Drivers of 1/8-scale radio-controlled trucks run on dirt tracks and open ground, far from a mains supply. They need a nitro model engine, a small two-stroke burning methanol with up to 25% nitromethane and oil, complete with pull starter and air filter. Apart from fuel, the driver carries only a battery igniter for the glow plug. The engine must start by hand, idle steadily, follow the throttle servo and survive dust, splashes and hard landings.

The truck fixes these interfaces:
- **Mount:** four M3 screws, 37 mm across and 21 mm along, on rails 0.5 mm below the shaft axis.
- **Shaft:** 1/4-28 thread, 5 mm pilot and M3 end hole. The tip is 74.5 mm ahead of the middle of the mount.
- **Other connections:** 1/4-32 glow plug, 4 mm throttle ball, fuel tube of 2 to 2.5 mm bore, and a rear exhaust header for a 17 mm stub.

The maker has its own turning, milling, grinding and assembly. It buys castings, forgings, mouldings, rubber, pressings, sintered parts, heat treatment, plating and catalogue parts.

| Target | Limit |
|---|---|
| Yearly volume | 20,000 |
| Swept volume, class rule | 6.5 cm³ at most |
| Power, by 30,000 rpm | 1.5 kW at least |
| Mass with starter and filter | 550 g at most |
| Height above shaft axis, filter included | 120 mm at most |
| Depth below shaft axis | 18 mm at most |
| Reach behind middle of mount | 45 mm at most |
| Shell opening for the head | 72 mm across |
| Starting pull | 350 mm at most, 3 crank turns at least |
| Hard pull on the handle | 150 N |
| Throttle travel; link force | 9 mm at most; 30 N |
| Temperature at plug | 120 °C at most |
| Running before a rebuild | 10 h at least |
| Works cost | €45 at most |

# The design

**What the truck asks of 6 cm³**

1. **Swept volume.** A 20 mm bore and 18.8 mm stroke give π/4 × 20² × 18.8 = 5.91 cm³. At 30,000 rpm, 1.5 kW needs a mean effective pressure of 1500 / (5.91 cm³ × 500/s) = 5.1 bar. I take a peak piston load of 1300 N, which is 41 bar on the bore. The other load cases are 150 N on the cord, 30 N on the throttle ball and 0.9 N m on the crankshaft.

**Getting mixture in without using the rear**

2. **Intake through the crankshaft.** A disc valve in the rear cover would take the place where the starter must reach the crankpin. A reed valve adds a block and petals that beat 500 times a second. A window in the hollow shaft adds no piece.
   - The 8.5 mm throat has 57 mm². The shaft's 10 mm bore has 79 mm².
   - A 14 mm rear bearing leaves a shaft wall of 2 mm round that bore. A 12 mm bearing would leave 1 mm.
   - The window weakens the shaft, so its corners have a 3 mm radius.
   - The front bearing is 7 × 19 × 6 mm, the rear 14 × 25 × 6 mm.

3. **Crank drive.** The shaft and piston pin are case-hardened 16MnCr5. The rod is 7075-T6 with 34 mm centres. Its 4.6 × 3.2 mm shank sees 1300 / 14.7 = 88 MPa from gas load. Phosphor-bronze bushes take the wear at both 5.5 mm pins.
   - At 30,000 rpm the piston, pin and rod, 11.7 g, reach 118,000 m/s² at top dead centre and pull on the big end with 1380 N. That is 99 MPa in the 14 mm² of eye beside the bush, and the bore about doubles it to 200 MPa.
   - 7075-T6 stands about 250 MPa of pulsating load when cold, and less in the hot case. Compression eases the pull, which more than covers the stress of the pressed bush. An oil hole through the eye would triple the 99 MPa to about 300.
   - So both eyes are whole. Two grooves, 0.15 mm deep, run along the sides of each bush, where the pin presses least, and take in oil at its ends.

**Sealing a piston without a ring**

4. **Tapered sleeve.** A ring would have to cross a 13 mm wide exhaust port twice a turn, and it needs a groove and a locating peg. A die-cast piston without a ring saves these, but each must be matched to its tapered sleeve.
   - The brass sleeve is honed to 20.016 mm, and 0.008 mm of nickel a side brings it to 20.
   - Above the ports it narrows by 0.06 mm, so it pinches the 19.96 mm piston by 0.005 mm at top dead centre.
   - The exhaust port opens 7.2 mm above bottom dead centre and the transfers 3.8 mm, which gives about 169 and 121 degrees of crank.

5. **Head.** Squish is 0.5 mm and the compression ratio about 12.5 (5906 / 512 mm³ + 1). The cooling head presses on the button, the button on the gaskets, and these on the sleeve's flange. Four M3.5 screws each carry 325 N of gas load.
   - The 72 mm shell opening allows a 64 mm head with nine fins, eight of them 1.2 mm thick.
   - Most grooves run in to 27 mm diameter. Cast fins this deep would have to be thicker, with draft, so the head is turned from 6061 bar.

**A starter that stands still while the engine runs**

6. **Drive.** A one-way bearing straight on the crank would overrun at 30,000 rpm. Instead, a sprung 2.5 mm pin in the hollow crankpin drops into a recess in a separate starting shaft.
   - The recess's end wall drives the crank. Its floor rises 1.3 mm over 150 degrees, about 3 degrees of slope, so a running engine lifts the pin out. The spring pushes it back every turn, so its wear over 10 h must be worked out.
   - An O-ring's drag holds the starting shaft still.
   - With the cord's second layer at 11.95 mm radius, 150 N gives 1.8 N m. The pin, 9.4 mm off the axis, carries 190 N, or 39 MPa in shear.

7. **Reel.** A 19.4 mm drum with 1.5 mm cord turns 300 / (π × 20.9) = 4.6 times on the bare drum, and about 4.4 with three turns in the first layer and the rest in the second. The cord groove partly surrounds the one-way bearing and the flat spiral spring lies behind it, so the starter ends 39.5 mm behind the cylinder axis.

**Metering air and fuel with one straight movement**

8. **Slide carburettor.** A rotary barrel would need a cam or thread to withdraw its needle as it turns. A slide carries the low-speed needle with it. It moves 7.5 mm and leaves a 1 mm gap at idle.
   - The needle's 1.95 mm land in the 2 mm jet meters idle. Beyond it a taper adds fuel with travel.
   - The main needle sets full throttle.
   - The idle screw's tip rides in a groove in the slide, stops it at both ends and keeps it from turning.

9. **Carburettor body.** Machining this body from aluminium means bores and threads from four directions in a costly block. The cost target decides for glass-filled PBT, which also passes less heat from the case to the fuel. A brass sleeve moulded into the neck takes the bite of the lock pin.

**Keeping dust out under the shell**

10. **Filter.** A 44 mm filter straight on the mouth would start with practically no gap to the head's second fin. A silicone elbow carries it forward, 12 degrees above level. Two foams, each 6 mm thick, lie one inside the other. A ring on the base and one on the cap sink into the inner foam's ends.

**Making 20,000 a year**

- **Crankcase, rear cover, piston:** die-cast A380, machined on seats and bores. The case's fins thin from 1.5 to 1.1 mm for draft.
- **Crankshaft, piston pin, starting shaft:** turned, hardened and ground, with stock left on running faces.
- **Sleeve, button, slide, needles, idle screw, jet, needle holder, fuel inlet, neck sleeve, eyelet, lock pin, ball collar and bushes:** turned from bar, with thread reliefs and drillable holes. A tool pushed along the bore cuts the rod bushes' grooves on the lathe.
- **Connecting rod:** milled, both eyes in one set-up.
- **Starter housing, spool, handle, filter base and cap:** moulded PA6, with draft and even walls. Nylon also saves mass.
- **Boot and elbow:** moulded silicone, with undercuts small enough to stretch off the core.
- **Gaskets, plug washer:** stamped copper. **Springs:** spring steel, coiled or bent. **Foams:** cut rings. **Guide tube:** cut from TPU tube.
- **Bought:** bearings, one-way bearing, plug, screws, pins, clips, O-rings, fibre and steel washers, cord.

**Assembly**

1. Press the bearings into the warm case and slide the crankshaft in from the rear.
2. Press the bushes into the rod, with their grooves at the eyes' sides. Join rod and piston on the bench with pin and clips, lower them through the barrel and hook the rod over the crankpin.
3. Press in the index pin. Add sleeve, gaskets, button, head, washer and plug.
4. Put spring and starting pin into the crankpin. Fit the cover with its O-rings, bush and starting shaft.
5. Add the one-way bearing. Build the starter with its spring wound, and screw it on.
6. Build the carburettor, starting with the jet, which goes in through the slide's bore. Slide the lock pin into its bore first, since it cannot pass the neck later; then set the neck in the case and tighten the pin's screw.
7. Push on the elbow and the filter. The truck's builder adds a cable tie at each end of the elbow.

**Check against the brief**

| Target | Verdict |
|---|---|
| Volume 20,000 | not shown; machine hours for turning, milling and grinding have to be added up |
| Swept volume | met, 5.91 cm³ |
| Power | to be tested |
| Mass | met, 480 g |
| Height | met, 106 mm at the filter |
| Depth | met, 16.3 mm |
| Rear reach | met, 39.5 mm |
| Head | met, 64 mm |
| Pull and turns | met, 300 mm; about 4.4 turns of the spool, of which less than one is lost before the pin engages, so about 3.4 are left for the 3 asked |
| 150 N pull | to be tested; the starting pin is at 39 MPa, and the one-way bearing needs a rating of 1.8 N m |
| Throttle travel | met, 7.5 mm |
| Link force 30 N | to be tested; the ball's neck is at 86 MPa |
| Plug temperature | to be tested |
| 10 h running | to be tested; the rod's big end is at about 200 MPa, against 250 when cold |
| Start, idle, throttle response | to be tested |
| Dust, splashes, landings | to be tested in the truck |
| Fuel with 25% nitromethane | to be tested by soaking seals and PBT body |
| Cost | not costed, which is due before release; served by the ringless piston, castings, and moulded carburettor, starter and filter parts |

All truck interfaces are kept: M3 holes at 37 × 21 mm, lug faces 0.5 mm below the shaft axis, shaft tip at 74.5 mm, 5 mm pilot, the threads asked, 4 mm ball, 3.7 mm fuel barb and 17 mm stub.

Weak spots still open:
- A380 grows slightly more than brass. With both at 170 °C the pinch rises from 0.005 to about 0.009 mm instead of easing. The piston runs hotter still, and each 10 °C adds 0.004 mm. It needs an alloy with more silicon and a newly calculated fit.
- The low-speed needle has 0.025 mm a side in the jet and the slide floats 0.02 mm. At the loose end of tolerance the needle must yield on its thread and O-ring. Needle, jet and slide must be toleranced together.
- The carburettor body has a spot of about 0.26 mm wall beside the idle screw's hole. It holds neither fuel nor pressure, but may not fill in the mould, so the body must be thickened there.

Also to settle before release:
- The rod must run its 10 h at a steady 30,000 rpm, which are 18 million turns, since a rod that snaps can break the case. The run must also show that the bushes' grooves bring both pins enough oil. Before it, the rod's strength when hot must be found; if that is under 200 MPa, the eye must grow.

design.py (build123d, millimetres) builds the pieces and their assembly, and ends with product, the parts list, where each made piece names the folder of its shop programs. Its other words: bodies: what moves as one, the first standing still; joins: how the copies of a body hold; joints: a tree, each at 0 in the pose drawn; after: joints that move first; holds_by: the pair that keeps a setting, or hand, or load; stops: copies that meet at the end of a range; loops: pins that close a linkage; couples: gears, screws, belts and cables; followers: pushed along until they touch; springs: their two ends; cables: drawn only; order: each copy with the way it comes from, and how far; show: about six seconds of the product at work; stands: false if it is held, hung or bolted down; mounted: what a wall, door or bench holds; comes_out: pulls right out; part_of: the larger machine; in_place: wound, tied or threaded where it sits; yearly: how many are made in a year; spec: the ratings, loads, sizes and flows of such a product; turn: leaves its place by turning. Part 1 of 2:

FILE: design.py
"""Two-stroke glow engine of 5.9 cm3 for a model truck, with slide carburettor, air filter and pull starter."""
from math import asin, cos, degrees, pi, radians, sin, sqrt, tan

from build123d import *

# The crankshaft lies along x, nose at -x. Heights count from its axis, lengths from the cylinder's axis.
# A profile is a list of (diameter, z), or (diameter, z, radius) at the end of an arc (negative if hollow), with z rising.
CUT = Mode.SUBTRACT
play, tight, push = 0.04, 0.03, 0.01  # running, press and push fits, on the shaft
lead_in = 0.3  # chamfer where an O-ring or the cord enters a bore

# Crank drive
bore, stroke, rod_length, crank_angle = 20, 18.8, 34, 160
throw = stroke / 2
pin_d, bush_d, eye_d, eye_w, shank_w, shank_t, shank_r, oil_d, oil_depth, bush_tight = 5.5, 6.5, 9.6, 4.5, 4.6, 3.2, 3, 1, 0.15, 0.02
crown_h, skirt_h, crown_t, skirt_bore, skirt_depth, piston_draft = 8, 11.3, 2.5, 17.6, 7, 1.5
piston_slot = 10.5  # between the pin's bosses: with the sleeve out, the rod slides far enough to leave the crankpin
pin_length, pin_bore, pin_end, clip_wire, clip_groove_w, clip_sweep, clip_tang = 16.6, 3, 1.6, 0.4, 0.5, 300, 2
top_centre = throw + rod_length + crown_h

# Crankcase
nose_x, ring_x, rib_x, back_x, deck_z = -44.5, -38, -20.5, 16.5, 49.5
ring_d, nose_d, body_d, barrel_d, deck_d = 25.5, 22, 31.5, 28, 38.5
fin_pitch, fin_t, fin_draft, round_fin_z, square_fin_z, square_fins = 3, 1.5, 0.55, 17.5, 26.5, 8
fin_front, fin_back, fin_side, front_r, back_r, core_x, side_y = -24.5, 20, 21, 13, 7, 14.5, 15.5
lug_x, lug_y, lug_bottom, lug_top, mount_x, mount_y, mount_d = 14.5, 22, -0.5, 5, 21, 37, 3.4
exhaust_z, exhaust_x, exhaust_d = 36.5, 31, 12
front_bearing, rear_bearing, rear_bearing_x = (7, 19, 6), (14, 25, 6), -18
chamber_d, swing_d, swing_x, sleeve_d, bore_z = 25.5, 28.8, (-3, 8.2), 23, 4
channel_d, channels = 16, [(90, 5.6, 8, 36.5), (270, 5.6, 8, 36.5), (180, 4.7, 13.5, 34.5)]  # angle, offset, foot, roof
index_d, index_length, index_proud, index_r, index_angle = 2, 6, 1.2, 13.5, 60  # the deck's pin for the sleeve's notch
head_screw, head_pcd, head_thread = (3.5, 0.6), 32.5, 9
cover_screw, cover_pcd, cover_thread, starter_pcd = (2.6, 0.45), 30, 5.6, 39
carb_x, carb_lean, carb_up, neck_d, intake_d, socket_floor, socket_top = -21.5, 30, 33.5, 14, 9, 14, 23.8
lock_d, lock_back, lock_up, lock_half, lock_draw = 5, 8.2, 19, 11.5, 2

# Crankshaft: SG nose with a 5 mm pilot, M3 end hole and 1/4-28 UNF thread; the split collet comes with the truck's flywheel
tip_x, pilot_d, nut_x, nut_thread, web_x, web_d = -74.5, 5, (-62, -53.5), (6.35, 25.4 / 28), (-11, -3), 25
gas_d, gas_x, window_x, window_flat, window_r, window_lead = 10, -31, (-31.5, -20.5), 3.5, 3, 45
crankpin_x, crankpin_root, collar_d, collar_x, scoop_d, scoop_at = 2.1, 0.5, 7.5, -2.4, 16, (12.5, 7.5)
dog_d, dog_length, dog_spring, disc_x, disc_d, ramp_w, ramp_depth, ramp_sweep = 2.5, 6, (0.3, 2.3, 6), (2.5, 6), 24.6, 3, 1.3, 150

# Sleeve, button and plug (1/4-32 UNEF)
sleeve_foot, flange_d, sleeve_top, gasket_t, squish, button_t, plug_seat = 17, 27, 52.5, 0.2, 0.5, 2.5, 61
sleeve_taper, crown_land, crown_relief = 0.06, 2, 0.08  # the bore narrows above the ports, and pinches the piston just under its relieved crown
nickel = 0.008  # electroless, so it lies evenly: the bore is honed oversize first, and this coat brings it to size
port_z, port_r = top_centre - stroke, 1.5
# Loop scavenging: the transfers aim 30 degrees away from the exhaust, the boost port 55 upward. Angle, skew, rake, width, height, top edge over port_z
ports = {"exhaust": (0, 0, 0, 13, 7.2, 7.2), "right transfer": (85, -25, 0, 9, 3.8, 3.8), "left transfer": (-85, 25, 0, 9, 3.8, 3.8), "boost": (180, 0, 55, 8, 3.2, 3.4)}
button_z, plug_thread, washer_t = sleeve_top + 2 * gasket_t, (6.35, 25.4 / 32), 0.5

# Cooling head
head_z, head_top, head_d, head_taper, head_fins, head_pitch, head_fin_t = 51, 97.5, 64, 0.7, 9, 5.5, 1.2
head_roots = [41] + [27] * 6 + [42]
notch_at, notch_w, notch_r, notched_fins, key_d, flute_d, flute_at, flute_z = 29, 20, 4.5, 6, 7, 6, 7.7, 70
screw_seat = head_z + head_pitch + head_fin_t

# Rear cover and starter
plate_w, plate_r, cover_x, starter_x, cup_x, cup_d, wall = 32.5, 2.4, 21, 24.5, 39.5, 32, 1.6
spigot_x, cover_seat, shaft_d, clutch_bore, shaft_bush_d, bush_x, gland_x, shaft_x, seal_x = 6.1, 18.2, 6.5, 6, 8, 18.5, 20.2, 30.4, 13
clutch_af, clutch_x, spool_x, spool_d, drum_d, hub_d, post_d = 14, (21.2, 29.2, 31.7), (22.5, 27, 32, 33.6, 37.7), 27.4, 19.4, 9, 4.4
post_x, spool_screw, spool_washer = 33.2, (2.2, 4.5), (6, 2.7, washer_t)  # keep the spool on its post, over the spring
strip_t, strip_w, coil_start, coil_r, coil_step, half_coils, hook_r, hooks = 0.25, 3.5, 5.4, 7.5, 0.22, 22, 1.2, (1.1, 1.5)
cord_lean, cord_off, cord_x, cord_d, cord_pull, outlet, boss_end, keel_angle = 29, 11.2, 30, 1.5, 300, 21, 17, 228
tube_d, tube_bore, tube_ends, stem_at, grip_at, grip_d, grip_length = 5, 2.5, (18, 58), 52, 80, 9.4, 51

# Carburettor: throat along z, slide along y
block, throat, idle_gap, slide_d, slide_travel, slide_end, stem_d, shoulder_y = 17, 8.5, 1, 12, 7.5, -29, 6.5, -19.5
spigot_y, slide_floor, far_y, jet_d, jet_y, jet_end, jet_bore, needle_y, needle_boss = -13, 6.5, 22, 7, 0.5, 20, 2, 16, 15
mouth_d, mouth_z, neck_seal, collar_ball, collar_w, ball_d, ball_at, ball_lean = 15, 19, 1.2, 10, 5.5, 4, 10, 15
idle_tip, idle_lean, idle_length, idle_pin, slot_floor, slot_w = (-5.3, -9.5), 22, 17.5, 1.8, 4, 2
needle_bore, needle_thread, holder_thread, banjo_d, banjo_w, orifice = 4.2, (3, 0.5), (5, 0.8), 9, 5.5, 1.2
holder_af, holder_top, seat_z, needle_turns, low_turns, idle_turns, needle_taper = 7, 34, 15.5, 2.5, 2, 2, 0.1
low_gap, low_land = 0.025, 2.5  # the low-speed needle's parallel land meters idle; its gap a side in the jet is wider than the slide's float
low_cone, low_taper, low_point = 6, 0.025, 0.5  # its taper adds fuel in step with the air, and its point leads it into the jet
slide_face, neck_end, carb_neck = throat / 2 - idle_gap, socket_floor + neck_seal - carb_up, neck_d - 0.1
washer_gap = 0.8 * washer_t  # the holder squeezes both fibre washers
banjo_z, hex_z = needle_boss + washer_gap + banjo_w / 2, needle_boss + 2 * washer_gap + banjo_w

# Air filter
elbow_z, knee_z, elbow_bend, elbow_swivel, elbow_r, elbow_d, elbow_bore, elbow_leg = 11.5, 48.5, 50, 27, 14, 22, 18, 19.5
filter_d, foam_d, cage_d, foam_length, foam_squeeze, base_t, cap_t = 44, 32, 20, 40, 1, 1.6, 2

axis_height = plate_w / 2
ENGINE = Pos(0, 0, axis_height)
SOCKET = Pos(carb_x, 0, 0) * Rot(0, -carb_lean, 0)
IDLE = Pos(*idle_tip) * Rot(0, 0, idle_lean) * Rot(-90, 0, 0)
KNEE = Pos(0, 0, knee_z) * Rot(0, -elbow_bend, 0)


def turned(profile, on=Location(), mode=Mode.ADD):
    """Revolves a profile about the z axis of a place."""
    points = [(0, profile[0][1]), *[(p[0] / 2, *p[1:]) for p in profile], (0, profile[-1][1])]
    with BuildSketch(Plane.XZ) as half:
        with BuildLine():
            for a, b in zip(points, points[1:] + points[:1]):
                if len(b) > 2:
                    RadiusArc(a[:2], b[:2], -b[2])
                elif a[:2] != b:
                    Line(a[:2], b)
        make_face()
    revolve(half.sketch.moved(on), Axis.Z.located(on), mode=mode)


def rod(d, z0, z1, edge=0):
    """The profile of a plain length, with both ends chamfered by edge."""
    return [(d - 2 * edge, z0), (d, z0 + edge), (d, z1 - edge), (d - 2 * edge, z1)] if edge else [(d, z0), (d, z1)]


def groove(d, root, z0, z1):
    return [(d, z0), (root, z0), (root, z1), (d, z1)]


def eased(d, z):
    """The upper end of a bore, with its lead-in."""
    return [(d, z - lead_in), (d + 2 * lead_in, z)]


def point(d):
    """The length of a drill's point."""
    return d / 2 * tan(radians(20))


def tapped(thread, depth):
    """The profile of a blind tapped hole below z = 0."""
    d, pitch = thread
    core, floor = d - pitch, -depth - 2 * pitch
    return [(0, floor - point(core)), (core, floor), (core, -depth), (d, -depth), (d, 0)]


def corners(pcd):
    return [Pos(*(Rot(0, 0, a) * Pos(pcd / 2, 0)).position) for a in range(45, 360, 90)]


def ring(outside, inside, height):
    with BuildPart() as part:
        with BuildSketch():
            Circle(outside / 2)
            Circle(inside / 2, mode=CUT)
        extrude(amount=height)
    return part.part


def drafted_plates(heights, thickness=fin_t):
    """Level plates that thin from the die's parting plane toward both sides."""
    edge = thickness / 2 - lug_y * tan(radians(fin_draft))
    with BuildPart() as plates:
        with BuildSketch(Plane.YZ):
            with Locations(*[(0, z) for z in heights]):
                Polygon((0, thickness / 2), (-lug_y, edge), (-lug_y, -edge), (0, -thickness / 2), (lug_y, -edge), (lug_y, edge), align=None)
        extrude(amount=-tip_x, both=True)
    return plates.part


def case_plan(front, back, side, r_front, r_back):
    """An outline about the cylinder with round corners and draft on its ends."""
    lean = side * tan(radians(1))
    with BuildSketch() as plan:
        Polygon((front, 0), (front + lean, -side), (back - lean, -side), (back, 0), (back - lean, side), (front + lean, side), align=None)
        fillet([v for v in plan.vertices() if v.X < 0 and abs(v.Y) > 1], r_front)
        fillet([v for v in plan.vertices() if v.X > back - 1 and abs(v.Y) > side - 1], r_back)
    return plan.sketch


def case_fin():
    with BuildPart() as fin:
        with BuildSketch():
            add(case_plan(fin_front, fin_back, fin_side, front_r, back_r))
            with GridLocations(mount_x, 2 * lug_y + 2, 2, 2):  # room for a driver over each mounting hole
                Circle(5.5, mode=CUT)
            split(bisect_by=Plane.XZ)
        extrude(amount=fin_t / 2 + 0.1, both=True)
        fillet([e for e in fin.edges() if abs(e.center().Z) > 0.3 and abs(e.center().Y) > 0.1], 0.6)
        add(drafted_plates([0]), mode=Mode.INTERSECT)
        mirror(about=Plane.XZ)
    return fin.part


def screw_bosses(side, front, back):
    """The pair of bosses for the cover's screws above or below the crank, filled out to the parting."""
    at, r = cover_pcd / sqrt(8), 3
    with BuildPart() as bosses:
        with BuildSketch(Plane.YZ.offset(front)):
            with BuildLine():
                RadiusArc((at + r, side * at), (at + 0.1, side * (at + r)), -side * r)
                Polyline((at + r, side * at), (at + r - 0.2, side * (at - r - 1)), (0, side * (at - r - 1)))
                Line((at + 0.1, side * (at + r)), (0, side * (at + r + 0.4)))
                mirror(about=Plane.YZ)
            make_face()
        extrude(amount=back - front)
        turned([(body_d - 3, front), (body_d + 7, front + 4), (body_d + 7, back)], Location(Plane.YZ), Mode.INTERSECT)
    return bosses.part


def case_outside(stock=0):
    """The crankcase without its bores, with stock on the faces that are machined."""
    axial, back, fin_top = Location(Plane.YZ), back_x + stock, square_fin_z + (square_fins - 1) * fin_pitch
    with BuildPart() as ribs:
        turned([(ring_d - 0.3, ring_x - 0.5), (body_d - 1.6, rib_x + 1.2)], axial)
        add(drafted_plates([(k - 3.5) * fin_pitch for k in range(8)]), mode=Mode.INTERSECT)
    with BuildPart() as round_fins:
        with BuildSketch():
            with Locations((-0.5, 0)):
                Circle(barrel_d / 2 + 2)
            Rectangle(2 * barrel_d, 2 * side_y - 1.4, mode=Mode.INTERSECT)
        extrude(amount=square_fin_z)
        add(drafted_plates([round_fin_z + k * fin_pitch for k in range(3)]), mode=Mode.INTERSECT)
    with BuildPart() as side:  # mounting lug, and the bulge over a transfer channel with its sunk panel
        for y, x, spread in ((0, lug_x + 2, 0.4), (lug_y, lug_x, 0)):
            with BuildSketch(Plane.XZ.offset(y)):
                Polygon((-x, lug_bottom - stock * (1 + 2 * spread)), (x - spread, lug_bottom - stock * (1 + 2 * spread)), (x - spread, lug_top + spread), (-x, lug_top + spread), align=None)
        loft()
        for y, front, foot, top in ((0, -12, 14, 10), (side_y, -4.2, 11, 5)):
            with BuildSketch(Plane.XZ.offset(y)):
                Polygon((front, 2), (foot, 2), (top, square_fin_z), (front, square_fin_z), align=None)
        loft()
        fillet([e for e in side.edges() if abs(e.center().Y + side_y) < 0.01 and lug_top + 1 < e.center().Z < square_fin_z - 1], 1)
        fillet([e for e in side.edges() if abs(e.center().Y + side_y) < 0.01 and abs(e.center().Z - lug_top) < 0.5], 0.5)
        with BuildSketch(Plane.XZ.offset(side_y)) as panel:
            Polygon((-3, 7.5), (8.3, 7.5), (4.2, 24), (-3, 24), align=None)
            fillet(panel.vertices(), 1)
        extrude(amount=-0.4, mode=CUT)
    with BuildPart() as case:
        turned([(nose_d - 2 * stock, nose_x - stock), (nose_d + 2, nose_x + 1), (ring_d, nose_x + 2.5), (ring_d, nose_x + 4), (ring_d + 0.6, nose_x + 4.4), (ring_d + 0.6, ring_x), (nose_d, ring_x + 0.3), (nose_d, rib_x),
                (body_d - 2.4, rib_x + 0.3), (body_d, rib_x + 2), (body_d, back)], axial)
        add(ribs.part)
        add(screw_bosses(-1, rib_x + 1, back))
        add(screw_bosses(1, rib_x + 3, back))
        turned(rod(barrel_d, 0, square_fin_z))
        add([side.part, side.part.mirror(Plane.XZ), round_fins.part])
        with BuildSketch(Plane.XY.offset(square_fin_z)):
            add(case_plan(-core_x, core_x, side_y, 4, 4))
        extrude(amount=fin_top - square_fin_z)
        with BuildSketch(Plane.XY.offset(fin_top)):
            Circle(deck_d / 2)
            Rectangle(deck_d + 1, 2 * fin_side - 7.4, mode=Mode.INTERSECT)
        extrude(amount=deck_z + stock - fin_top)
        turned([(16, 10), (16, 19), (20.6, 19.2), (20.6, 21.4), (17, 21.6), (17, 23.6), (15, 24), (15, 28), (17, 28.4), (17, exhaust_x - 0.4), (16.2, exhaust_x)],
               Pos(0, 0, exhaust_z) * axial)  # exhaust stub, grooved for the header's gasket
        turned([(17.5, 9), (17.5, 17.5), (19.5, 17.7), (19.5, 18.9), (17.5, 19.1), (17.5, 20.6), (19.5, 20.8), (19.5, socket_top + stock)], SOCKET)
        with BuildSketch(Plane(LOCK_BORE)):
            Circle(4.5)
        extrude(amount=lock_half, both=True, taper=2)
        with Locations(*[(0, 0, square_fin_z + k * fin_pitch) for k in range(square_fins)]):
            add(case_fin())
    return case.part


front_seat, rear_seat = nose_x + front_bearing[2], rear_bearing_x + rear_bearing[2]
front_seat_d, rear_seat_d = front_bearing[1] - 0.02, rear_bearing[1] - 0.02  # N7, for bearings with C4 play: the hot case gives up 0.014 of it
case_relief = (rear_bearing[1] - 3, rear_bearing_x - 0.5)  # keeps the shoulder off the bearing's inner ring
LOCK_BORE = SOCKET * Pos(lock_back, 0, lock_up) * Rot(90, 0, 0)
INDEX = Rot(0, 0, index_angle) * Pos(index_r, 0, deck_z + index_proud - index_length)
mounts = [Pos(x * mount_x / 2, y * mount_y / 2) for x, y in ((1, 1), (-1, 1), (-1, -1), (1, -1))]  # M3 clearance, 21 x 37 pattern


def make_crankcase():
    axial = Location(Plane.YZ)
    with BuildPart() as bores:
        turned(rod(front_seat_d, nose_x, front_seat) + rod(rear_bearing[0], front_seat, case_relief[1]) + rod(*case_relief, rear_bearing_x)
               + rod(rear_seat_d, rear_bearing_x, rear_seat) + [(chamber_d, rear_seat), *groove(chamber_d, swing_d, *swing_x), *eased(chamber_d, back_x)], axial)
        turned(rod(sleeve_d, bore_z, deck_z))
        for angle, offset, foot, roof in channels:
            turned(rod(channel_d, foot, roof), Rot(0, 0, angle) * Pos(offset, 0))
        turned(rod(exhaust_d, 0, exhaust_x), Pos(0, 0, exhaust_z) * axial)
        turned(rod(intake_d, 2, socket_floor) + rod(neck_d, socket_floor, socket_top), SOCKET)
        turned(rod(lock_d, -lock_half, lock_half), LOCK_BORE)
        for place in corners(head_pcd):
            turned(tapped(head_screw, head_thread), Pos(0, 0, deck_z) * place)
        turned([(0, -0.5 - point(index_d - 0.2)), *rod(index_d - 0.2, -0.5, 0), *rod(index_d, 0, index_length)], INDEX)
        for place in corners(cover_pcd):
            turned(tapped(cover_screw, cover_thread), Pos(back_x, 0, 0) * axial * place)
        for place in mounts:
            turned(rod(mount_d, lug_bottom, lug_top + 1), place)
    with BuildPart() as case:
        add(case_outside())
        add(bores.part, mode=CUT)
    return case.part


journal_d, front_fit, rear_fit = rear_bearing[0] - 0.06, front_bearing[0] - push, rear_bearing[0] - push  # g6, as is the pilot: the crank slides into its bearings by hand
crank_outside = [(pilot_d - 0.6, tip_x), (pilot_d - push, tip_x + 0.3), (pilot_d - push, nut_x[0]), (nut_thread[0], nut_x[0] + 0.7), (nut_thread[0], nut_x[1]),
                 (front_fit, nut_x[1] + 0.3), (front_fit, front_seat), (9.5, front_seat), (9.5, ring_x + 1), (rear_bearing[0] - 1, ring_x + 1), (journal_d, ring_x + 1.5), (journal_d, rear_bearing_x - 0.4),
                 (rear_fit, rear_bearing_x), (rear_fit, rear_seat), (16.5, rear_seat), (16.5, web_x[0]), (web_d, web_x[0])]
tip_thread, tip_centre, dog_front = 6, 3.6, disc_x[0] + ramp_depth - dog_length
dog_floor = dog_front - dog_spring[2]
crankpin_outside = [(pin_d - play + 2 * crankpin_root, collar_x), (pin_d - play, collar_x + crankpin_root, -crankpin_root), (pin_d - play, crankpin_x - 0.2), (pin_d - play - 0.4, crankpin_x)]


def make_crankshaft():
    with BuildPart() as crank:
        turned(rod(collar_d, web_x[1], collar_x) + crankpin_outside, Pos(0, throw))
        turned(rod(web_d, web_x[0], crankpin_x + 1), mode=Mode.INTERSECT)
        turned(crank_outside + [(web_d, web_x[1])])
        for side in (-1, 1):  # what is left of the web is the counterweight
            turned(rod(scoop_d, web_x[0] - 0.3, web_x[1]), Pos(side * scoop_at[0], scoop_at[1]), CUT)
        turned([(0, gas_x - point(gas_d)), *rod(gas_d, gas_x, web_x[1])], mode=CUT)
        with BuildSketch(Plane.YZ.rotated((0, 0, -window_lead))):  # the rotary valve's window, with round corners since the torque passes them
            with Locations((window_flat, window_x[0])):
                RectangleRounded(gas_d, window_x[1] - window_x[0], window_r, align=Align.MIN)
        extrude(amount=web_d / 2, both=True, mode=CUT)
        turned(rod(dog_d + 0.05, dog_floor, crankpin_x), Pos(0, throw), CUT)
        turned(tapped(needle_thread, tip_thread), Pos(0, 0, tip_x) * Rot(180, 0, 0), CUT)
        turned([(tip_centre, tip_x), (0, tip_x + tip_centre / 2)], mode=CUT)
    return crank.part


sleeve_outside = [(sleeve_d - 1, sleeve_foot), (sleeve_d - play, sleeve_foot + 0.5), (sleeve_d - play, deck_z), *rod(flange_d - play, deck_z, sleeve_top)]
honed_d = bore + 2 * nickel
sleeve_inside = [(bore + 0.8, sleeve_foot), (honed_d, sleeve_foot + 1), (honed_d, port_z + ports["exhaust"][-1] + 0.2), (honed_d - sleeve_taper, sleeve_top)]
notch_floor, notch_width = index_r - index_d / 2 - 0.1, index_d + 0.1


def port_place(angle, skew, rake, top):
    """The middle of a port's top edge in the bore, with x pointing outward along the port."""
    return Rot(0, 0, angle) * Pos(bore / 2, 0, port_z + top) * Rot(0, 0, skew) * Rot(0, rake, 0)


def make_sleeve():
    with BuildPart() as sleeve:
        turned(sleeve_outside)
        turned(sleeve_inside, mode=CUT)
        for angle, skew, rake, width, height, top in ports.values():
            with BuildSketch(Plane(port_place(angle, skew, rake, top) * Location(Plane.YZ))):
                RectangleRounded(width, height, port_r, align=(Align.CENTER, Align.MAX))
            extrude(amount=0.4 * bore, both=True, mode=CUT)
        with Locations(Rot(0, 0, index_angle) * Pos(notch_floor, 0, deck_z)):
            Box(index_d, notch_width, sleeve_top - deck_z, align=(Align.MIN, Align.CENTER, Align.MIN), mode=CUT)
    return sleeve.part


piston_d, clip_x, clip_groove_d = bore - play, pin_length / 2 + 0.1, pin_d + clip_wire
piston_face = [(piston_d, -skirt_h + 0.3), (piston_d, crown_h - crown_land), (piston_d - crown_relief, crown_h)]
piston_outside = [(piston_d - 0.6, -skirt_h), piston_face[0], *[p for z in (3.4, 4.6) for p in groove(piston_d, piston_d - 0.5, z, z + 0.5)], *piston_face[1:]]

def piston_core(foot):
    """The cored inside, from a height below the skirt up to the crown."""
    roof, boss_z, slope = crown_h - crown_t, skirt_depth - skirt_h, tan(radians(piston_draft))
    narrow = skirt_bore - 2 * slope * (roof + skirt_h)
    with BuildPart() as core:
        turned([(skirt_bore - 2 * slope * (foot + skirt_h), foot), (narrow, roof)])
        with BuildSketch(Plane.XZ):
            Polygon((piston_slot / 2, roof), (piston_slot / 2 + slope * (roof - boss_z), boss_z), (bore, boss_z), (bore, roof), align=None)
            mirror(about=Plane.YZ)
        extrude(amount=bore, both=True, mode=CUT)
        fillet([e for e in core.edges() if e.center().Z > boss_z + 1], 0.6)
    return core.part


def make_piston():
    with BuildPart() as piston:
        turned(piston_outside)
        add(piston_core(-skirt_h), mode=CUT)
        turned([(pin_d, -bore), *groove(pin_d, clip_groove_d, -clip_x - clip_groove_w, -clip_x), *groove(pin_d, clip_groove_d, clip_x, clip_x + clip_groove_w), (pin_d, bore)], Location(Plane.YZ), CUT)
    return piston.part

piston_pin_outside, pin_floor = rod(pin_d - 0.03, -pin_length / 2, pin_length / 2, 0.2), pin_length / 2 - pin_end


def make_piston_pin():
    """Blind toward the exhaust, so that no gas passes from the boost port."""
    with BuildPart() as pin:
        turned(piston_pin_outside)
        turned([*rod(pin_bore, -pin_length / 2, pin_floor), (0, pin_floor + point(pin_bore))], mode=CUT)
    return pin.part


def wire_circlip():
    with BuildPart() as clip:
        with BuildSketch(Plane.XZ):
            with Locations((pin_d / 2, 0)):
                Circle(clip_wire / 2)
        revolve(axis=Axis.Z, revolution_arc=clip_sweep)
        turned(rod(clip_wire - 0.02, pin_d / 2 - clip_tang, pin_d / 2), Rot(0, 0, 5) * Location(Plane.YZ))  # the tang for the pliers
    return clip.part


shank_ends = (eye_d / 2 + 0.5, rod_length - eye_d / 2 - 0.5)


def rod_outline():
    with BuildSketch() as outline:
        with Locations((0, rod_length / 2)):
            Rectangle(shank_w, rod_length)
        with Locations((0, 0), (0, rod_length)):
            Circle(eye_d / 2)
        fillet([v for v in vertices() if abs(abs(v.X) - shank_w / 2) < 0.01], 4)
    return outline.sketch


def make_connecting_rod():
    with BuildPart() as link:
        extrude(rod_outline(), eye_w / 2, both=True)
        with BuildSketch(Plane.YZ):  # the thinner shank runs out to the eyes in a radius
            with Locations(*[(rod_length / 2, side * (shank_t + eye_d) / 2) for side in (-1, 1)]):
                RectangleRounded(shank_ends[1] - shank_ends[0], eye_d, shank_r)
        extrude(amount=eye_d, both=True, mode=CUT)
        with Locations((0, 0), (0, rod_length)):
            Hole(bush_d / 2)
    return link.part


rod_bush_outside = [(bush_d + bush_tight, -eye_w / 2), (bush_d + bush_tight, eye_w / 2 - 0.2), (bush_d - 0.4, eye_w / 2)]
rod_bush_inside = [(pin_d + 0.7, -eye_w / 2), *rod(pin_d, 0.35 - eye_w / 2, eye_w / 2)]  # the chamfer clears the crankpin's root


def make_rod_bush():
    with BuildPart() as bush:
        turned(rod_bush_outside)
        turned(rod_bush_inside, mode=CUT)
        for side in (-1, 1):  # oil grooves from end to end, since a hole through the eye would weaken it
            turned(rod(oil_d, -eye_w, eye_w), Pos(side * (pin_d / 2 + oil_depth - oil_d / 2), 0), CUT)
    return bush.part


gasket_size, plug_washer_size, fuel_washer_size = (flange_d - 0.2, bore + 0.2, gasket_t), (9, 6.4, washer_t), (7.5, 5.1, washer_t)


def make_head_gasket():
    return ring(*gasket_size)


def make_plug_washer():
    return ring(*plug_washer_size)


squish_z, boss_d = top_centre + squish, 13
button_outside = rod(bore - sleeve_taper - play, squish_z, button_z) + rod(flange_d - 0.06, button_z, button_z + button_t) + rod(boss_d, button_z + button_t, plug_seat)
button_bowl = [(13, squish_z), (7, squish_z + 4)]


def make_head_button():
    with BuildPart() as button:
        turned(button_outside)
        turned(button_bowl + rod(plug_thread[0], button_bowl[-1][1], plug_seat), mode=CUT)
    return button.part


head_rims = [(head_d - (head_fins - 1 - k) * head_taper, head_z + k * head_pitch) for k in range(head_fins)]
head_outside = [p for (d, z), root in zip(head_rims, head_roots) for p in [*rod(d, z, z + head_fin_t), *rod(root, z + head_fin_t, z + head_pitch)]]
head_outside += [head_rims[-1], (head_d, head_rims[-1][1] + 0.9), (42, head_top)]
head_recess = rod(flange_d, head_z, button_z + button_t)
head_well = [*rod(boss_d + 1, button_z + button_t, plug_seat), (22, head_top - 3), (35, head_top - 1.8), (39, head_top)]
notch_z = head_rims[-notched_fins][1] - 1


def make_cooling_head():
    with BuildPart() as head:
        turned(head_outside)
        turned(head_recess + head_well, mode=CUT)
        with BuildSketch(Plane.XY.offset(notch_z)):
            with PolarLocations(notch_at + notch_w / 2, 6, 30):
                RectangleRounded(notch_w, notch_w, notch_r)
        extrude(amount=head_top, mode=CUT)
        for place in corners(head_pcd):
            turned(rod(head_screw[0] + 0.3, head_z, screw_seat) + rod(key_d, screw_seat, head_top), place, CUT)
        for side in (-1, 1):  # flutes in the well
            turned(rod(flute_d, flute_z, head_top), Pos(side * flute_at, 0), CUT)
    return head.part


def cover_outline():
    """A square plate with an ear that shields the cord's outlet."""
    with BuildSketch() as plate:
        RectangleRounded(plate_w, plate_w, plate_r)
        with BuildSketch(mode=Mode.PRIVATE) as ear:
            Polygon((-cup_d / 2, 0), (0, 0), (0, outlet - 3), (-cord_off + 5, outlet), (-cup_d / 2, outlet), align=None)
            fillet(ear.vertices().sort_by_distance((-cup_d, cup_d))[0], 1.5)
        add(ear.sketch.rotate(Axis.Z, cord_lean))
    return plate.sketch


seal_cord, spigot_d = 1.5, chamber_d - play
spigot_outside = [(spigot_d - 1, spigot_x), (spigot_d, spigot_x + 0.8), *groove(spigot_d, chamber_d - 1.6 * seal_cord, seal_x - 1, seal_x + 1), (spigot_d, back_x)]
cover_inside = rod(shaft_bush_d, spigot_x, gland_x) + rod(clutch_bore + 0.4, gland_x, cover_x)  # the O-ring lies between the bush and this lip


def cover_blank(spigot, stock=0):
    """The rear cover without its bore and holes, cored from behind."""
    with BuildPart() as cover:
        with BuildSketch(Plane.XY.offset(back_x - stock)):
            add(cover_outline())
        extrude(amount=cover_x - back_x + stock, taper=1.5)
        turned(spigot)
        with BuildSketch(Plane.XZ) as pocket:
            Polygon((6.3, spigot_x + 2.4), (9.2, spigot_x + 2.4), (9.8, cover_x), (5.7, cover_x), align=None)
            fillet(pocket.vertices().group_by(Axis.Y)[0], 0.8)
        revolve(axis=Axis.Z, mode=CUT)
        for place in corners(cover_pcd):
            turned(rod(4.7, cover_seat, cover_x), place, CUT)
    return cover.part


def make_rear_cover():
    with BuildPart() as cover:
        add(cover_blank(spigot_outside))
        turned(cover_inside, mode=CUT)
        with Locations(*corners(cover_pcd)):
            Hole((cover_screw[0] + 0.2) / 2, cover_x)
        with Locations(*corners(starter_pcd)):
            Hole(cover_screw[0] / 2, cover_x)
    return cover.part


cover_bush_outside = rod(shaft_bush_d + tight, spigot_x, bush_x, 0.2)
cover_bush_inside = [(shaft_d + 0.6, spigot_x), *rod(shaft_d, spigot_x + 0.3, bush_x)]


def make_cover_bush():
    with BuildPart() as bush:
        turned(cover_bush_outside)
        turned(cover_bush_inside, mode=CUT)
    return bush.part


shaft_rounds = {shaft_d - 0.05: (disc_x[1] + 0.3, bush_x - 0.3), clutch_bore - 0.005: (bush_x - 0.3, shaft_x - 0.6)}  # journal, and h6 seat for the one-way bearing's rollers
shaft_outside = [*rod(disc_d, *disc_x, 0.3), (shaft_d + 0.55, disc_x[1]), *[p for d, span in shaft_rounds.items() for p in rod(d, *span)], (clutch_bore - 0.7, shaft_x)]
ramp_end = 90 - degrees((ramp_w - dog_d - play) / 2 / throw)  # the angle of the recess's deep end, whose wall drives the starting pin
ramp_flat = degrees(ramp_w / 2 / throw)


def make_starting_shaft():
    """The recess follows the starting pin's circle and rises to the face, so that a running engine lifts the pin out."""
    with BuildLine() as slope:
        Helix(ramp_depth * 360 / ramp_sweep, ramp_depth, throw)
    with BuildPart() as recess:
        with BuildSketch(Plane.XZ):
            with Locations((throw, 0)):
                Rectangle(ramp_w, 2 * ramp_depth, align=(Align.CENTER, Align.MAX))
        sweep(path=slope.line, is_frenet=True)
        revolve(recess.faces().sort_by_distance(slope.line @ 1 - Vector(0, 0, ramp_depth))[0], Axis.Z, ramp_flat)
        turned(rod(ramp_w, -ramp_depth, ramp_depth), Rot(0, 0, ramp_sweep + ramp_flat) * Pos(throw, 0))
    with BuildPart() as shaft:
        turned(shaft_outside)
        add(Pos(0, 0, disc_x[0]) * Rot(0, 0, ramp_end - ramp_flat - ramp_sweep) * recess.part, mode=CUT)
    return shaft.part


def make_starting_spring():
    return ring(dog_spring[1], dog_spring[1] - 2 * dog_spring[0], dog_spring[2])


OUTLET = Pos(-cord_off, 0, cord_x) * Rot(-90, 0, 0)
hook_angle, eyelet_d, outlet_d, cup_floor = keel_angle - cord_lean, 4, 6.7, cup_x - wall
coils = [coil_start] + [coil_r + k * coil_step for k in range(half_coils)]  # where the spring crosses its x axis
anchor_r, anchor_room = coils[-1] + hook_r, 4
ANCHOR = Rot(0, 0, hook_angle) * Pos(anchor_r, 0)
cup_room = [(cup_d - 2 * wall + 0.1, cover_x), (cup_d - 2 * wall - 0.3, cup_floor)]


def make_starter_housing():
    """Built with the cord's outlet along y."""
    with BuildPart() as cup:
        with BuildSketch(Plane.XY.offset(cover_x)):
            RectangleRounded(plate_w, plate_w, plate_r, rotation=-cord_lean)
        extrude(amount=starter_x - cover_x, taper=1)
        with BuildSketch(Plane.XY.offset(starter_x).rotated((0, 0, hook_angle))):  # drum, with a keel round the spring's eye
            Circle(cup_d / 2)
            Polygon((0, 0), *[(Rot(0, 0, a) * Pos(r, 0)).position for a, r in ((-30, cup_d / 2 - 0.1), (0, cup_d / 2 + 1), (30, cup_d / 2 - 0.1))], align=None)
        extrude(amount=cup_x - starter_x, taper=0.7)
        chamfer(cup.faces().sort_by(Axis.Z)[-1].edges(), 0.6)
        turned([(7.1, 2), (outlet_d, boss_end)], OUTLET)
        turned(cup_room, mode=CUT)
        turned([(post_d, post_x), (post_d + 0.1, cup_floor)])
        turned([(0.8 * spool_screw[0], post_x), (0.75 * spool_screw[0], cup_floor)], mode=CUT)
        turned([(tube_bore + 0.3, 0), (tube_bore + 0.6, boss_end - 5), *rod(eyelet_d, boss_end - 5, boss_end)], OUTLET, CUT)
        turned([(anchor_room + 0.4, cover_x), (anchor_room, cup_floor)], ANCHOR, CUT)
        turned([(1.7, spool_x[3] + 0.5), (1.9, cup_floor)], ANCHOR)  # the post for the spring's eye
        for place in corners(starter_pcd):
            turned(rod(cover_screw[0] + 0.2, cover_x, starter_x), Rot(0, 0, -cord_lean) * place, CUT)
    return cup.part


knot_r, washer_room = drum_d / 2 + 1.6, spool_washer[0] + 0.5


def make_spool():
    front, groove_from, groove_to, back, end = spool_x
    with BuildPart() as spool:
        turned([(drum_d - 0.3, front), (drum_d, groove_from - 1.4), (spool_d, groove_from - 1.4), (spool_d, groove_from - 0.15), (drum_d, groove_from), (drum_d, groove_to),
                (spool_d, groove_to + 0.15), (spool_d, back), (hub_d, back), (hub_d - 0.2, end)])
        with BuildSketch(Plane.XY.offset(front)):
            RegularPolygon(clutch_af / 2 + 0.15, 6, major_radius=False)
        extrude(amount=groove_to - front - 0.1, taper=0.6, mode=CUT)
        turned([*rod(washer_room, front, post_x + 0.15), (post_d + 0.3, post_x + 0.15), (post_d + 0.45, end)], mode=CUT)
        with Locations((hub_d / 2, strip_t / 2 - hook_r, back + 0.25)):  # slot for the spring's inner hook
            Box(3.2, 1.2, end - back, align=(Align.CENTER, Align.MAX, Align.MIN), mode=CUT)
        turned(rod(cord_d + 0.3, front, groove_from), Pos(0, knot_r), CUT)  # the cord is knotted behind this hole
    return spool.part


coil_radii = [(a + b) / 2 for a, b in zip(coils, coils[1:])]
spring_tips = [(coil_start - hook_r - hooks[0], -hook_r), (anchor_r + hook_r, -hooks[1])]


def make_recoil_spring():
    """A flat spiral from a hook in the hub to an eye round the anchor post; it starts at +x and winds outward against the clock."""
    with BuildPart() as spring:
        with BuildSketch():
            with BuildLine() as path:
                edge = Line(spring_tips[0], (coil_start - hook_r, -hook_r))
                for r, angle in [(hook_r, 90), *[(r, 180) for r in coil_radii], (hook_r, -180)]:
                    edge = JernArc(edge @ 1, edge % 1, r, angle)
                Line(edge @ 1, spring_tips[1])
            trace(line_width=strip_t)
        extrude(amount=strip_w)
    return spring.part


# The eyelet's shank is knurled. Under its collar it carries the outlet on as a deep socket for the guide tube, round which a moulded boss would be too thin
eyelet_foot, eyelet_top = boss_end - 4.5, outlet + 2.4
eyelet_outside = [(eyelet_d - 0.3, eyelet_foot), (eyelet_d + 0.08, eyelet_foot + 0.3), (eyelet_d + 0.08, boss_end), *rod(outlet_d, boss_end, outlet),
                  (8, outlet + 0.5), *groove(8, 7.6, outlet + 0.9, outlet + 1.4), (8, eyelet_top - 0.5), (7, eyelet_top)]
eyelet_inside = [(tube_bore + 2 * lead_in, eyelet_foot), *rod(tube_bore, eyelet_foot + lead_in, tube_ends[0]), *rod(tube_d + 0.2, tube_ends[0], eyelet_top - 0.6), (tube_d + 1.4, eyelet_top)]


def make_eyelet():
    with BuildPart() as eyelet:
        turned(eyelet_outside)
        turned(eyelet_inside, mode=CUT)
    return eyelet.part


def make_guide_tube():
    return ring(tube_d, tube_bore, tube_ends[1] - tube_ends[0])


def make_handle():
    """The grip lies along x, the stem hangs below it."""
    r, stem, half = grip_d / 2, stem_at - grip_at, grip_length / 2
    with BuildPart() as handle:
        turned([(0, -half), (grip_d, r - half, r), (grip_d, half - r), (0, half, r)], Location(Plane.YZ))
        turned([(7.4, stem), (8, stem + 0.3), (grip_d - 0.3, 0)])
        with BuildSketch(Plane.XY.offset(r)):  # pocket for the cord's knot
            RectangleRounded(10, 5.4, 1)
        extrude(amount=-r, taper=5, mode=CUT)
        with BuildSketch(Plane.XY.offset(-r)):  # the grip is cored from below
            with GridLocations(half + 2.5, 0, 2, 1):
                SlotOverall(half - 9, 4.8)
        extrude(amount=grip_d - 2.4, taper=2, mode=CUT)
        turned([(tube_d + 0.2, stem), *rod(tube_d - 0.4, stem + 0.6, tube_ends[1] - grip_at), (2.8, tube_ends[1] - grip_at), (cord_d + 0.5, 0)], mode=CUT)
    return handle.part


ACROSS = Rot(-90, 0, 0)  # z onto y
idle_steps = (7, 14)


def carb_blank():
    """The carburettor body without its bores."""
    half = block / 2
    with BuildPart() as boss:  # of the idle screw
        with BuildSketch(Plane(IDLE)):
            with Locations((3.8, 0)):
                SlotOverall(13.8, 6.2)
        extrude(amount=idle_length)
        split(bisect_by=Plane.XZ.offset(half - 0.3), keep=Keep.BOTTOM)
    with BuildPart() as body:
        with BuildSketch(Plane.YZ):
            Rectangle(block, block)
        extrude(amount=half, both=True, taper=0.7)
        for side in (-1, 1):
            with BuildSketch(Plane.YZ.offset(side * half)):
                Rectangle(block - 3, block - 3)
            extrude(amount=-side * 0.8, mode=CUT)
        turned([(neck_d - 1, neck_end), (carb_neck, neck_end + 0.5), (carb_neck, -half + 1), (mouth_d, -half + 1), (mouth_d, elbow_z - 0.2), (mouth_d - 1.6, elbow_z),
                (mouth_d - 1.6, mouth_z - 3.7), (mouth_d, mouth_z - 3.5), (mouth_d, mouth_z - 0.6), (mouth_d - 0.8, mouth_z)])
        turned([(14.4, spigot_y), (15.2, spigot_y + 0.4), (15.2, spigot_y + 1.3), (14.2, spigot_y + 1.5), (14.2, 0), (13.6, half + 2), (13.6, far_y - 3), (11, far_y)], ACROSS)
        turned([(banjo_d + 1.4, 0), (banjo_d + 1, needle_boss)], Pos(0, needle_y))
        add(boss.part)
    return body.part


throat_inside = [(intake_d, neck_end), (throat, -slide_d / 2), (throat, slide_d / 2 + 1), (mouth_d - 4, mouth_z - 3), (mouth_d - 2.6, mouth_z)]


neck_sleeve_z, neck_sleeve_bore, key_hole_d, key_hole_z = (neck_end + 0.9, -block / 2 - 0.4), 12, 3, -12
idle_overrun = 1.5  # room ahead of the idle screw's tip
jet_seat = [(jet_d + 2 * lead_in, slide_floor), *rod(jet_d, slide_floor + 2 * lead_in, jet_end - 0.5), *rod(jet_d - 0.5, jet_end - 0.5, jet_end)]  # blind, so that the gallery has no way outside


def make_neck_sleeve():
    """Takes the lock pin's bite. The body is moulded through it and into its two holes."""
    with BuildPart() as sleeve:
        turned(rod(carb_neck, *neck_sleeve_z))
        Hole(neck_sleeve_bore / 2, -neck_end)
        turned(rod(key_hole_d, -neck_d, neck_d), Pos(0, 0, key_hole_z) * ACROSS, CUT)
    return sleeve.part


def make_carburettor_body():
    with BuildPart() as body:
        add(carb_blank())
        add(make_neck_sleeve(), mode=CUT)
        turned(throat_inside, mode=CUT)
        turned(rod(slide_d, spigot_y, slide_floor - 1) + rod(slide_d - 0.5, slide_floor - 1, slide_floor) + jet_seat, ACROSS, CUT)
        turned(rod(holder_thread[0], 0, needle_boss), Pos(0, needle_y), CUT)
        turned(rod(idle_pin + 0.2, -idle_overrun, idle_steps[0] - 1) + rod(2.5, idle_steps[0] - 1, idle_steps[0]) + rod(needle_thread[0], *idle_steps) + rod(needle_bore, idle_steps[1], idle_length), IDLE, CUT)
    return body.part


slide_outside = [(stem_d - 0.6, slide_end), (stem_d - play, slide_end + 0.3), (stem_d - play, shoulder_y), *rod(slide_d - play, shoulder_y, slide_face, 0.3)]
slide_steps = (-13, -6, slide_face - 4.5)
slide_inside = [(needle_bore + 2 * lead_in, slide_end)] + rod(needle_bore, slide_end + lead_in, slide_steps[0]) + rod(needle_thread[0], *slide_steps[:2]) + rod(2.5, *slide_steps[1:]) + rod(3.4, slide_steps[2], slide_face)
slot_ends = (idle_tip[1] - 0.3 + slot_w / 2, 1.1)


def make_slide():
    with BuildPart() as slide:
        turned(slide_outside)
        turned(slide_inside, mode=CUT)
        with BuildSketch(Plane.YZ.offset(-slot_floor)):  # the idle screw's tip rides here and stops the slide both ways
            with Locations((0, sum(slot_ends) / 2)):
                SlotCenterToCenter(slot_ends[1] - slot_ends[0], slot_w, rotation=90)
        extrude(amount=-slide_d, mode=CUT)
    return slide.part


boot_y, boot_d = (slide_end + collar_w + 0.4, -block / 2), 16.8
boot_wall, fold_d, fold_y = 0.5, slide_d + 0.2, [shoulder_y + 1.25 + 2 * k for k in range(3)]  # three deep folds open out with the slide
boot_inside = [*rod(stem_d - 0.4, boot_y[0], shoulder_y), (boot_d - 2 * boot_wall, shoulder_y),
               *[p for y in fold_y for p in groove(boot_d - 2 * boot_wall, fold_d, y - 1.5 * boot_wall, y + 1.5 * boot_wall)][:-1],
               *rod(14.4, fold_y[-1] + 1.5 * boot_wall, spigot_y + 1.5), *rod(13.4, spigot_y + 1.7, boot_y[1])]


def make_boot():
    front = shoulder_y - 0.6
    with BuildPart() as boot:
        turned([(9, boot_y[0]), (10, boot_y[0] + 0.5), (10, front), (boot_d - 0.6, front), (boot_d, front + 0.3),
                *[p for y in fold_y for p in groove(boot_d, fold_d + 2 * boot_wall, y - boot_wall / 2, y + boot_wall / 2)], (boot_d, boot_y[1] - 0.4), (boot_d - 0.8, boot_y[1])])
        turned(boot_inside, mode=CUT)
    return boot.part


def on_ball(ball, d):
    """How far from its centre a ball has the diameter d."""
    return sqrt(ball**2 - d**2) / 2


collar_outside = [*rod(4.8, -7, -on_ball(collar_ball, 4.8)), (collar_ball, 0, collar_ball / 2), (4.4, on_ball(collar_ball, 4.4), collar_ball / 2),
                  *rod(2.2, ball_at - 3, ball_at - on_ball(ball_d, 2.2)), (ball_d, ball_at, ball_d / 2), (0, ball_at + ball_d / 2, ball_d / 2)]


def make_ball_collar():
    with BuildPart() as collar:
        turned(collar_outside)  # the 4 mm ball takes the throttle link's cup
        Box(2 * collar_ball, collar_w, 4 * ball_at, mode=Mode.INTERSECT)
        turned(rod(stem_d, -collar_w, collar_w), ACROSS, CUT)
        turned(rod(needle_thread[0], -collar_ball, 0), mode=CUT)
    return collar.part


slot_size = (1, 0.8)


def needle_outside(tip, thread, top):
    """A needle from its tip up: M3 thread, relief, and a head with an O-ring's groove."""
    d, head = needle_thread[0], needle_bore - 0.1
    return [*tip, (tip[-1][0], thread[0]), (d - 0.6, thread[0]), (d, thread[0] + 0.3), (d, thread[1]), *rod(2.2, thread[1], thread[1] + 1), (head, thread[1] + 1),
            *groove(head, 2.6, top - 3.2, top - 1.8), (head, top - 0.2), (head - 0.4, top)]


needle_threads = [(hex_z + 2, holder_top - 5.5), (8.5, 14), (idle_steps[0] + idle_turns * needle_thread[1], idle_steps[1] + idle_turns * needle_thread[1] - 1)]
taper_z, low_seat = seat_z + needle_turns * needle_thread[1], low_turns * needle_thread[1] - jet_y  # where the tapers seat
main_needle_outside = needle_outside([*[(orifice + needle_taper * z, taper_z + z) for z in (-2.5, 1)], (2, taper_z + 4)], needle_threads[0], holder_top)
low_d, low_knee = jet_bore - 2 * low_gap, low_seat - low_land
low_tip = (low_d - low_cone * low_taper, low_knee - low_cone)
low_needle_outside = needle_outside([(low_tip[0] - low_point, low_tip[1] - low_point), low_tip, *rod(low_d, low_knee, low_seat - 2 * low_gap), (2.4, low_seat + 0.4)], needle_threads[1], -slide_end - 0.3)
idle_screw_outside = needle_outside([(idle_pin - 0.4, 0), (idle_pin, 0.2)], needle_threads[2], idle_length + 1.3)


def slotted(profile):
    with BuildPart() as needle:
        turned(profile)
        with Locations((0, 0, profile[-1][1])):
            Box(2 * needle_bore, slot_size[0], 2 * slot_size[1], mode=CUT)
    return needle.part


def make_main_needle():
    return slotted(main_needle_outside)


def make_low_speed_needle():
    return slotted(low_needle_outside)


def make_idle_screw():
    return slotted(idle_screw_outside)


jet_fit, jet_ring_y, gallery_d, gallery_w = jet_d + 0.06, 11, 5, 3  # an O-ring shuts the fuel gallery off from the throat

jet_outside = [(2.6, jet_y), (3, jet_y + 0.2), (3, slide_floor + 0.5), (jet_d - 0.6, slide_floor + 0.5), (jet_fit, slide_floor + 1.2),
               *groove(jet_fit, jet_d - 1.7, jet_ring_y - 0.75, jet_ring_y + 0.75), *groove(jet_fit, gallery_d, needle_y - gallery_w / 2, needle_y + gallery_w / 2),
               (jet_fit, jet_end - 1.2), (jet_d - 1.2, jet_end)]
jet_drill, jet_reamed, jet_depth = jet_bore - 0.2, 10, needle_y + 1


def make_jet():
    with BuildPart() as jet:
        turned(jet_outside)
        turned([*rod(jet_bore, jet_y, jet_reamed), *rod(jet_drill, jet_reamed, jet_depth), (0, jet_depth + point(jet_drill))], mode=CUT)
        turned(rod(orifice, 0, jet_d), Pos(0, 0, needle_y) * Rot(90, 0, 0), CUT)
    return jet.part


holder_foot, holder_thread_z, holder_bore = gallery_d / 2 + 0.3, 4.2, 1.6  # the holder's nose stands in the gallery and locks the jet in
holder_shank = [*rod(gallery_w - 0.2, holder_foot, holder_thread_z), (holder_thread[0] - 1.2, holder_thread_z), (holder_thread[0], holder_thread_z + 0.6),
                *groove(holder_thread[0], 4, needle_boss + 1, hex_z - 1), (holder_thread[0], hex_z)]
holder_tube = [(6.2, hex_z + 4), (6.2, holder_top - 0.3), (5.6, holder_top)]
holder_steps = (hex_z, holder_top - 6.5)

holder_inside = rod(holder_bore, holder_foot, seat_z - 3) + rod(orifice, seat_z - 3, seat_z) + rod(2.5, seat_z, holder_steps[0]) + rod(needle_thread[0], *holder_steps) + [(needle_bore, holder_steps[1]), *eased(needle_bore, holder_top)]


def make_needle_holder():
    with BuildPart() as holder:
        with BuildSketch(Plane.XY.offset(hex_z)):
            RegularPolygon(holder_af / 2, 6, major_radius=False)
        extrude(amount=holder_tube[0][1] - hex_z)
        turned(holder_shank)
        turned(holder_tube)
        turned(holder_inside, mode=CUT)
        turned(rod(orifice, 0, holder_af), Pos(0, 0, banjo_z) * ACROSS, CUT)
    return holder.part


nipple_end, nipple_bore = 11.5, 1.6  # for fuel tube of 2 to 2.5 mm bore
inlet_outside = [(0, -banjo_d / 2), (banjo_d, 0, banjo_d / 2), (3, on_ball(banjo_d, 3), banjo_d / 2), (3, nipple_end - 3), (3.7, nipple_end - 3), (2.7, nipple_end)]


def make_fuel_inlet():
    with BuildPart() as inlet:
        turned(inlet_outside)
        Box(2 * banjo_d, banjo_w, 4 * nipple_end, mode=Mode.INTERSECT)
        turned(rod(holder_thread[0] + 0.1, -banjo_w, banjo_w), ACROSS, CUT)
        turned(rod(nipple_bore, 0, nipple_end), mode=CUT)
    return inlet.part


lock_outside, lock_thread = rod(lock_d - 0.06, 0.5 - lock_half, lock_half - lock_draw, 0.3), 5.8


def make_lock_pin():
    with BuildPart() as pin:
        turned(lock_outside)
        turned(rod(carb_neck, -lock_d, lock_d), Pos(-lock_back, 0) * ACROSS, CUT)  # the screw draws this scallop against the neck
        turned(tapped(needle_thread, lock_thread), Pos(0, 0, lock_outside[-1][1]), CUT)
    return pin.part


knee_reach = elbow_r * tan(radians(elbow_bend / 2))
cuff_inside = [*rod(mouth_d - 3, elbow_z, mouth_z - 3.8), *rod(mouth_d - 1.6, mouth_z - 3.5, mouth_z), (elbow_bore, knee_z - knee_reach)]  # the bore widens with the outside, so the wall that carries the filter stays full
socket_inside = [(elbow_bore, knee_reach), *groove(elbow_bore, elbow_bore + 1.2, elbow_leg - 9, elbow_leg - 6), (elbow_bore, elbow_leg)]


def elbow_tube(cuff, socket, d):
    """Two legs, joined by a bend of diameter d."""
    with BuildPart() as tube:
        turned(cuff)
        with BuildSketch(Plane.XY.offset(knee_z - knee_reach)):
            Circle(d / 2)
        revolve(axis=Axis((-elbow_r, 0, knee_z - knee_reach), (0, -1, 0)), revolution_arc=elbow_bend)
        turned(socket, KNEE)
    return tube.part


def make_filter_elbow():
    with BuildPart() as elbow:
        add(elbow_tube([(17, elbow_z), (17.8, elbow_z + 0.4), (17.8, elbow_z + 4), (17.2, elbow_z + 4.3), (18.4, elbow_z + 5), (elbow_d, knee_z - knee_reach)], rod(elbow_d, knee_reach, elbow_leg), elbow_d))
        add(elbow_tube(cuff_inside, socket_inside, elbow_bore), mode=CUT)
    return elbow.part


foam_rib = ((foam_d + cage_d) / 2 + 1.2, (foam_d + cage_d) / 2 - 1.2, 1.8)  # on base and cap: it sinks into the foam, so that no dust passes the ends
foam_top, base_d, base_bore, base_spigot, post_thread = base_t + foam_length, filter_d - 4, 15.2, -9, 8


def base_blank():
    """Spigot, disc, and a cross of ribs that carries the foam and the screw's post."""
    with BuildPart() as base:
        turned([(elbow_bore, base_spigot), (elbow_bore + 2.4, base_spigot + 2.6), (elbow_bore + 1.2, base_spigot + 3), (elbow_bore + 1.2, 0), *rod(base_d, 0, base_t)])
        turned([(base_bore + 0.3, base_spigot), (base_bore, base_t)], mode=CUT)
        with BuildSketch(Plane.XY.offset(base_t)):
            Rectangle(cage_d + 0.4, 2)
            Rectangle(2, cage_d + 0.4)
        extrude(amount=foam_length, taper=0.6)
        add(ring(*foam_rib).moved(Pos(0, 0, base_t)))
        turned([(7.2, base_t), (6.3, foam_top)])
        turned([(4.4, base_t), (3.6, foam_top - 13)], mode=CUT)
    return base.part


def make_filter_base():
    with BuildPart() as base:
        add(base_blank())
        turned(tapped(needle_thread, post_thread), Pos(0, 0, foam_top), CUT)
    return base.part


def make_inner_foam():
    """Both foams have their free length; base and cap squeeze them."""
    return ring(foam_d, cage_d, foam_length + foam_squeeze)


def make_outer_foam():
    return ring(filter_d, foam_d, foam_length + foam_squeeze)


cap_d, cap_top = filter_d - 1, cap_t + 1


def make_filter_cap():
    with BuildPart() as cap:
        turned([(cap_d, 0), (cap_d, cap_t - 1), (cap_d - 1, cap_t - 0.5, 0.5), (cap_d - 2, cap_t - 0.5), (cap_d - 3, cap_t), (15.4, cap_t), (14.2, cap_top)])
        add(ring(*foam_rib).moved(Pos(0, 0, -foam_rib[2])))
        Hole(1.7, cap_top)
    return cap.part


# Bought parts
def cap_screw(d, length, head_d, key):
    with BuildPart() as screw:
        turned([(d - 0.6, -length), (d, 0.3 - length), (d, 0), (head_d, 0), (head_d, 0.9 * d), (head_d - 0.2 * d, d)])
        with BuildSketch(Plane.XY.offset(d)):
            RegularPolygon(key / 2, 6, major_radius=False)
        extrude(amount=-0.55 * d, mode=CUT)
    return screw.part


def tapping_screw(d, length):
    with BuildPart() as screw:
        turned([(0.4, -length), (d, 0.8 * d - length), (d, 0), (4.2, 0), (4.2, 1.1), (2.8, 1.8)])
        with BuildSketch(Plane.XY.offset(1.8)):
            Rectangle(2, 0.5)
            Rectangle(0.5, 2)
        extrude(amount=-1, mode=CUT)
    return screw.part


def set_screw():
    with BuildPart() as screw:
        turned([(2.3, -3), (3, -2.64), (3, 0)])
        with BuildSketch():
            RegularPolygon(0.75, 6, major_radius=False)
        extrude(amount=-1.2, mode=CUT)
    return screw.part


def o_ring(inside, cord):
    with BuildPart() as seal:
        Torus((inside + cord) / 2, cord / 2)
    return seal.part


def bearing_rings(inside, outside, width, land):
    with BuildPart() as outer:
        add(ring(outside, land + 0.1, width))
        for z in (0, width - 0.3):  # the seals lie below the rings' faces
            turned(rod(outside - 2.8, z, z + 0.3), mode=CUT)
    return ring(land, inside, width), outer.part


def glow_plug():
    with BuildPart() as plug:
        with BuildSketch():
            RegularPolygon(4, 6, major_radius=False)
        extrude(amount=3.6)
        turned([(5.6, -5.5), (plug_thread[0], -5.1), (plug_thread[0], 3.6), (7.4, 3.6), (6.6, 4.6), (4.4, 4.6), (4, 5.2), (2, 5.2), (2, 7), (2.4, 7.4), (1.8, 8), (2.4, 8.6), (2.4, 9.2), (1.4, 10)])
        turned(rod(3, -5.5, -2), mode=CUT)
    return plug.part


def one_way_bearing():
    with BuildPart() as clutch:
        with BuildSketch(Plane.XY.offset(clutch_x[0])):
            RegularPolygon(clutch_af / 2, 6, major_radius=False)
        extrude(amount=clutch_x[1] - clutch_x[0])
        turned(rod(11, *clutch_x[1:]))
        Hole(clutch_bore / 2, cup_x)
    return clutch.part


def dowel(d, length):
    with BuildPart() as pin:
        turned(rod(d, 0, length, 0.2))
    return pin.part


# Places
AXIAL = ENGINE * Location(Plane.YZ)
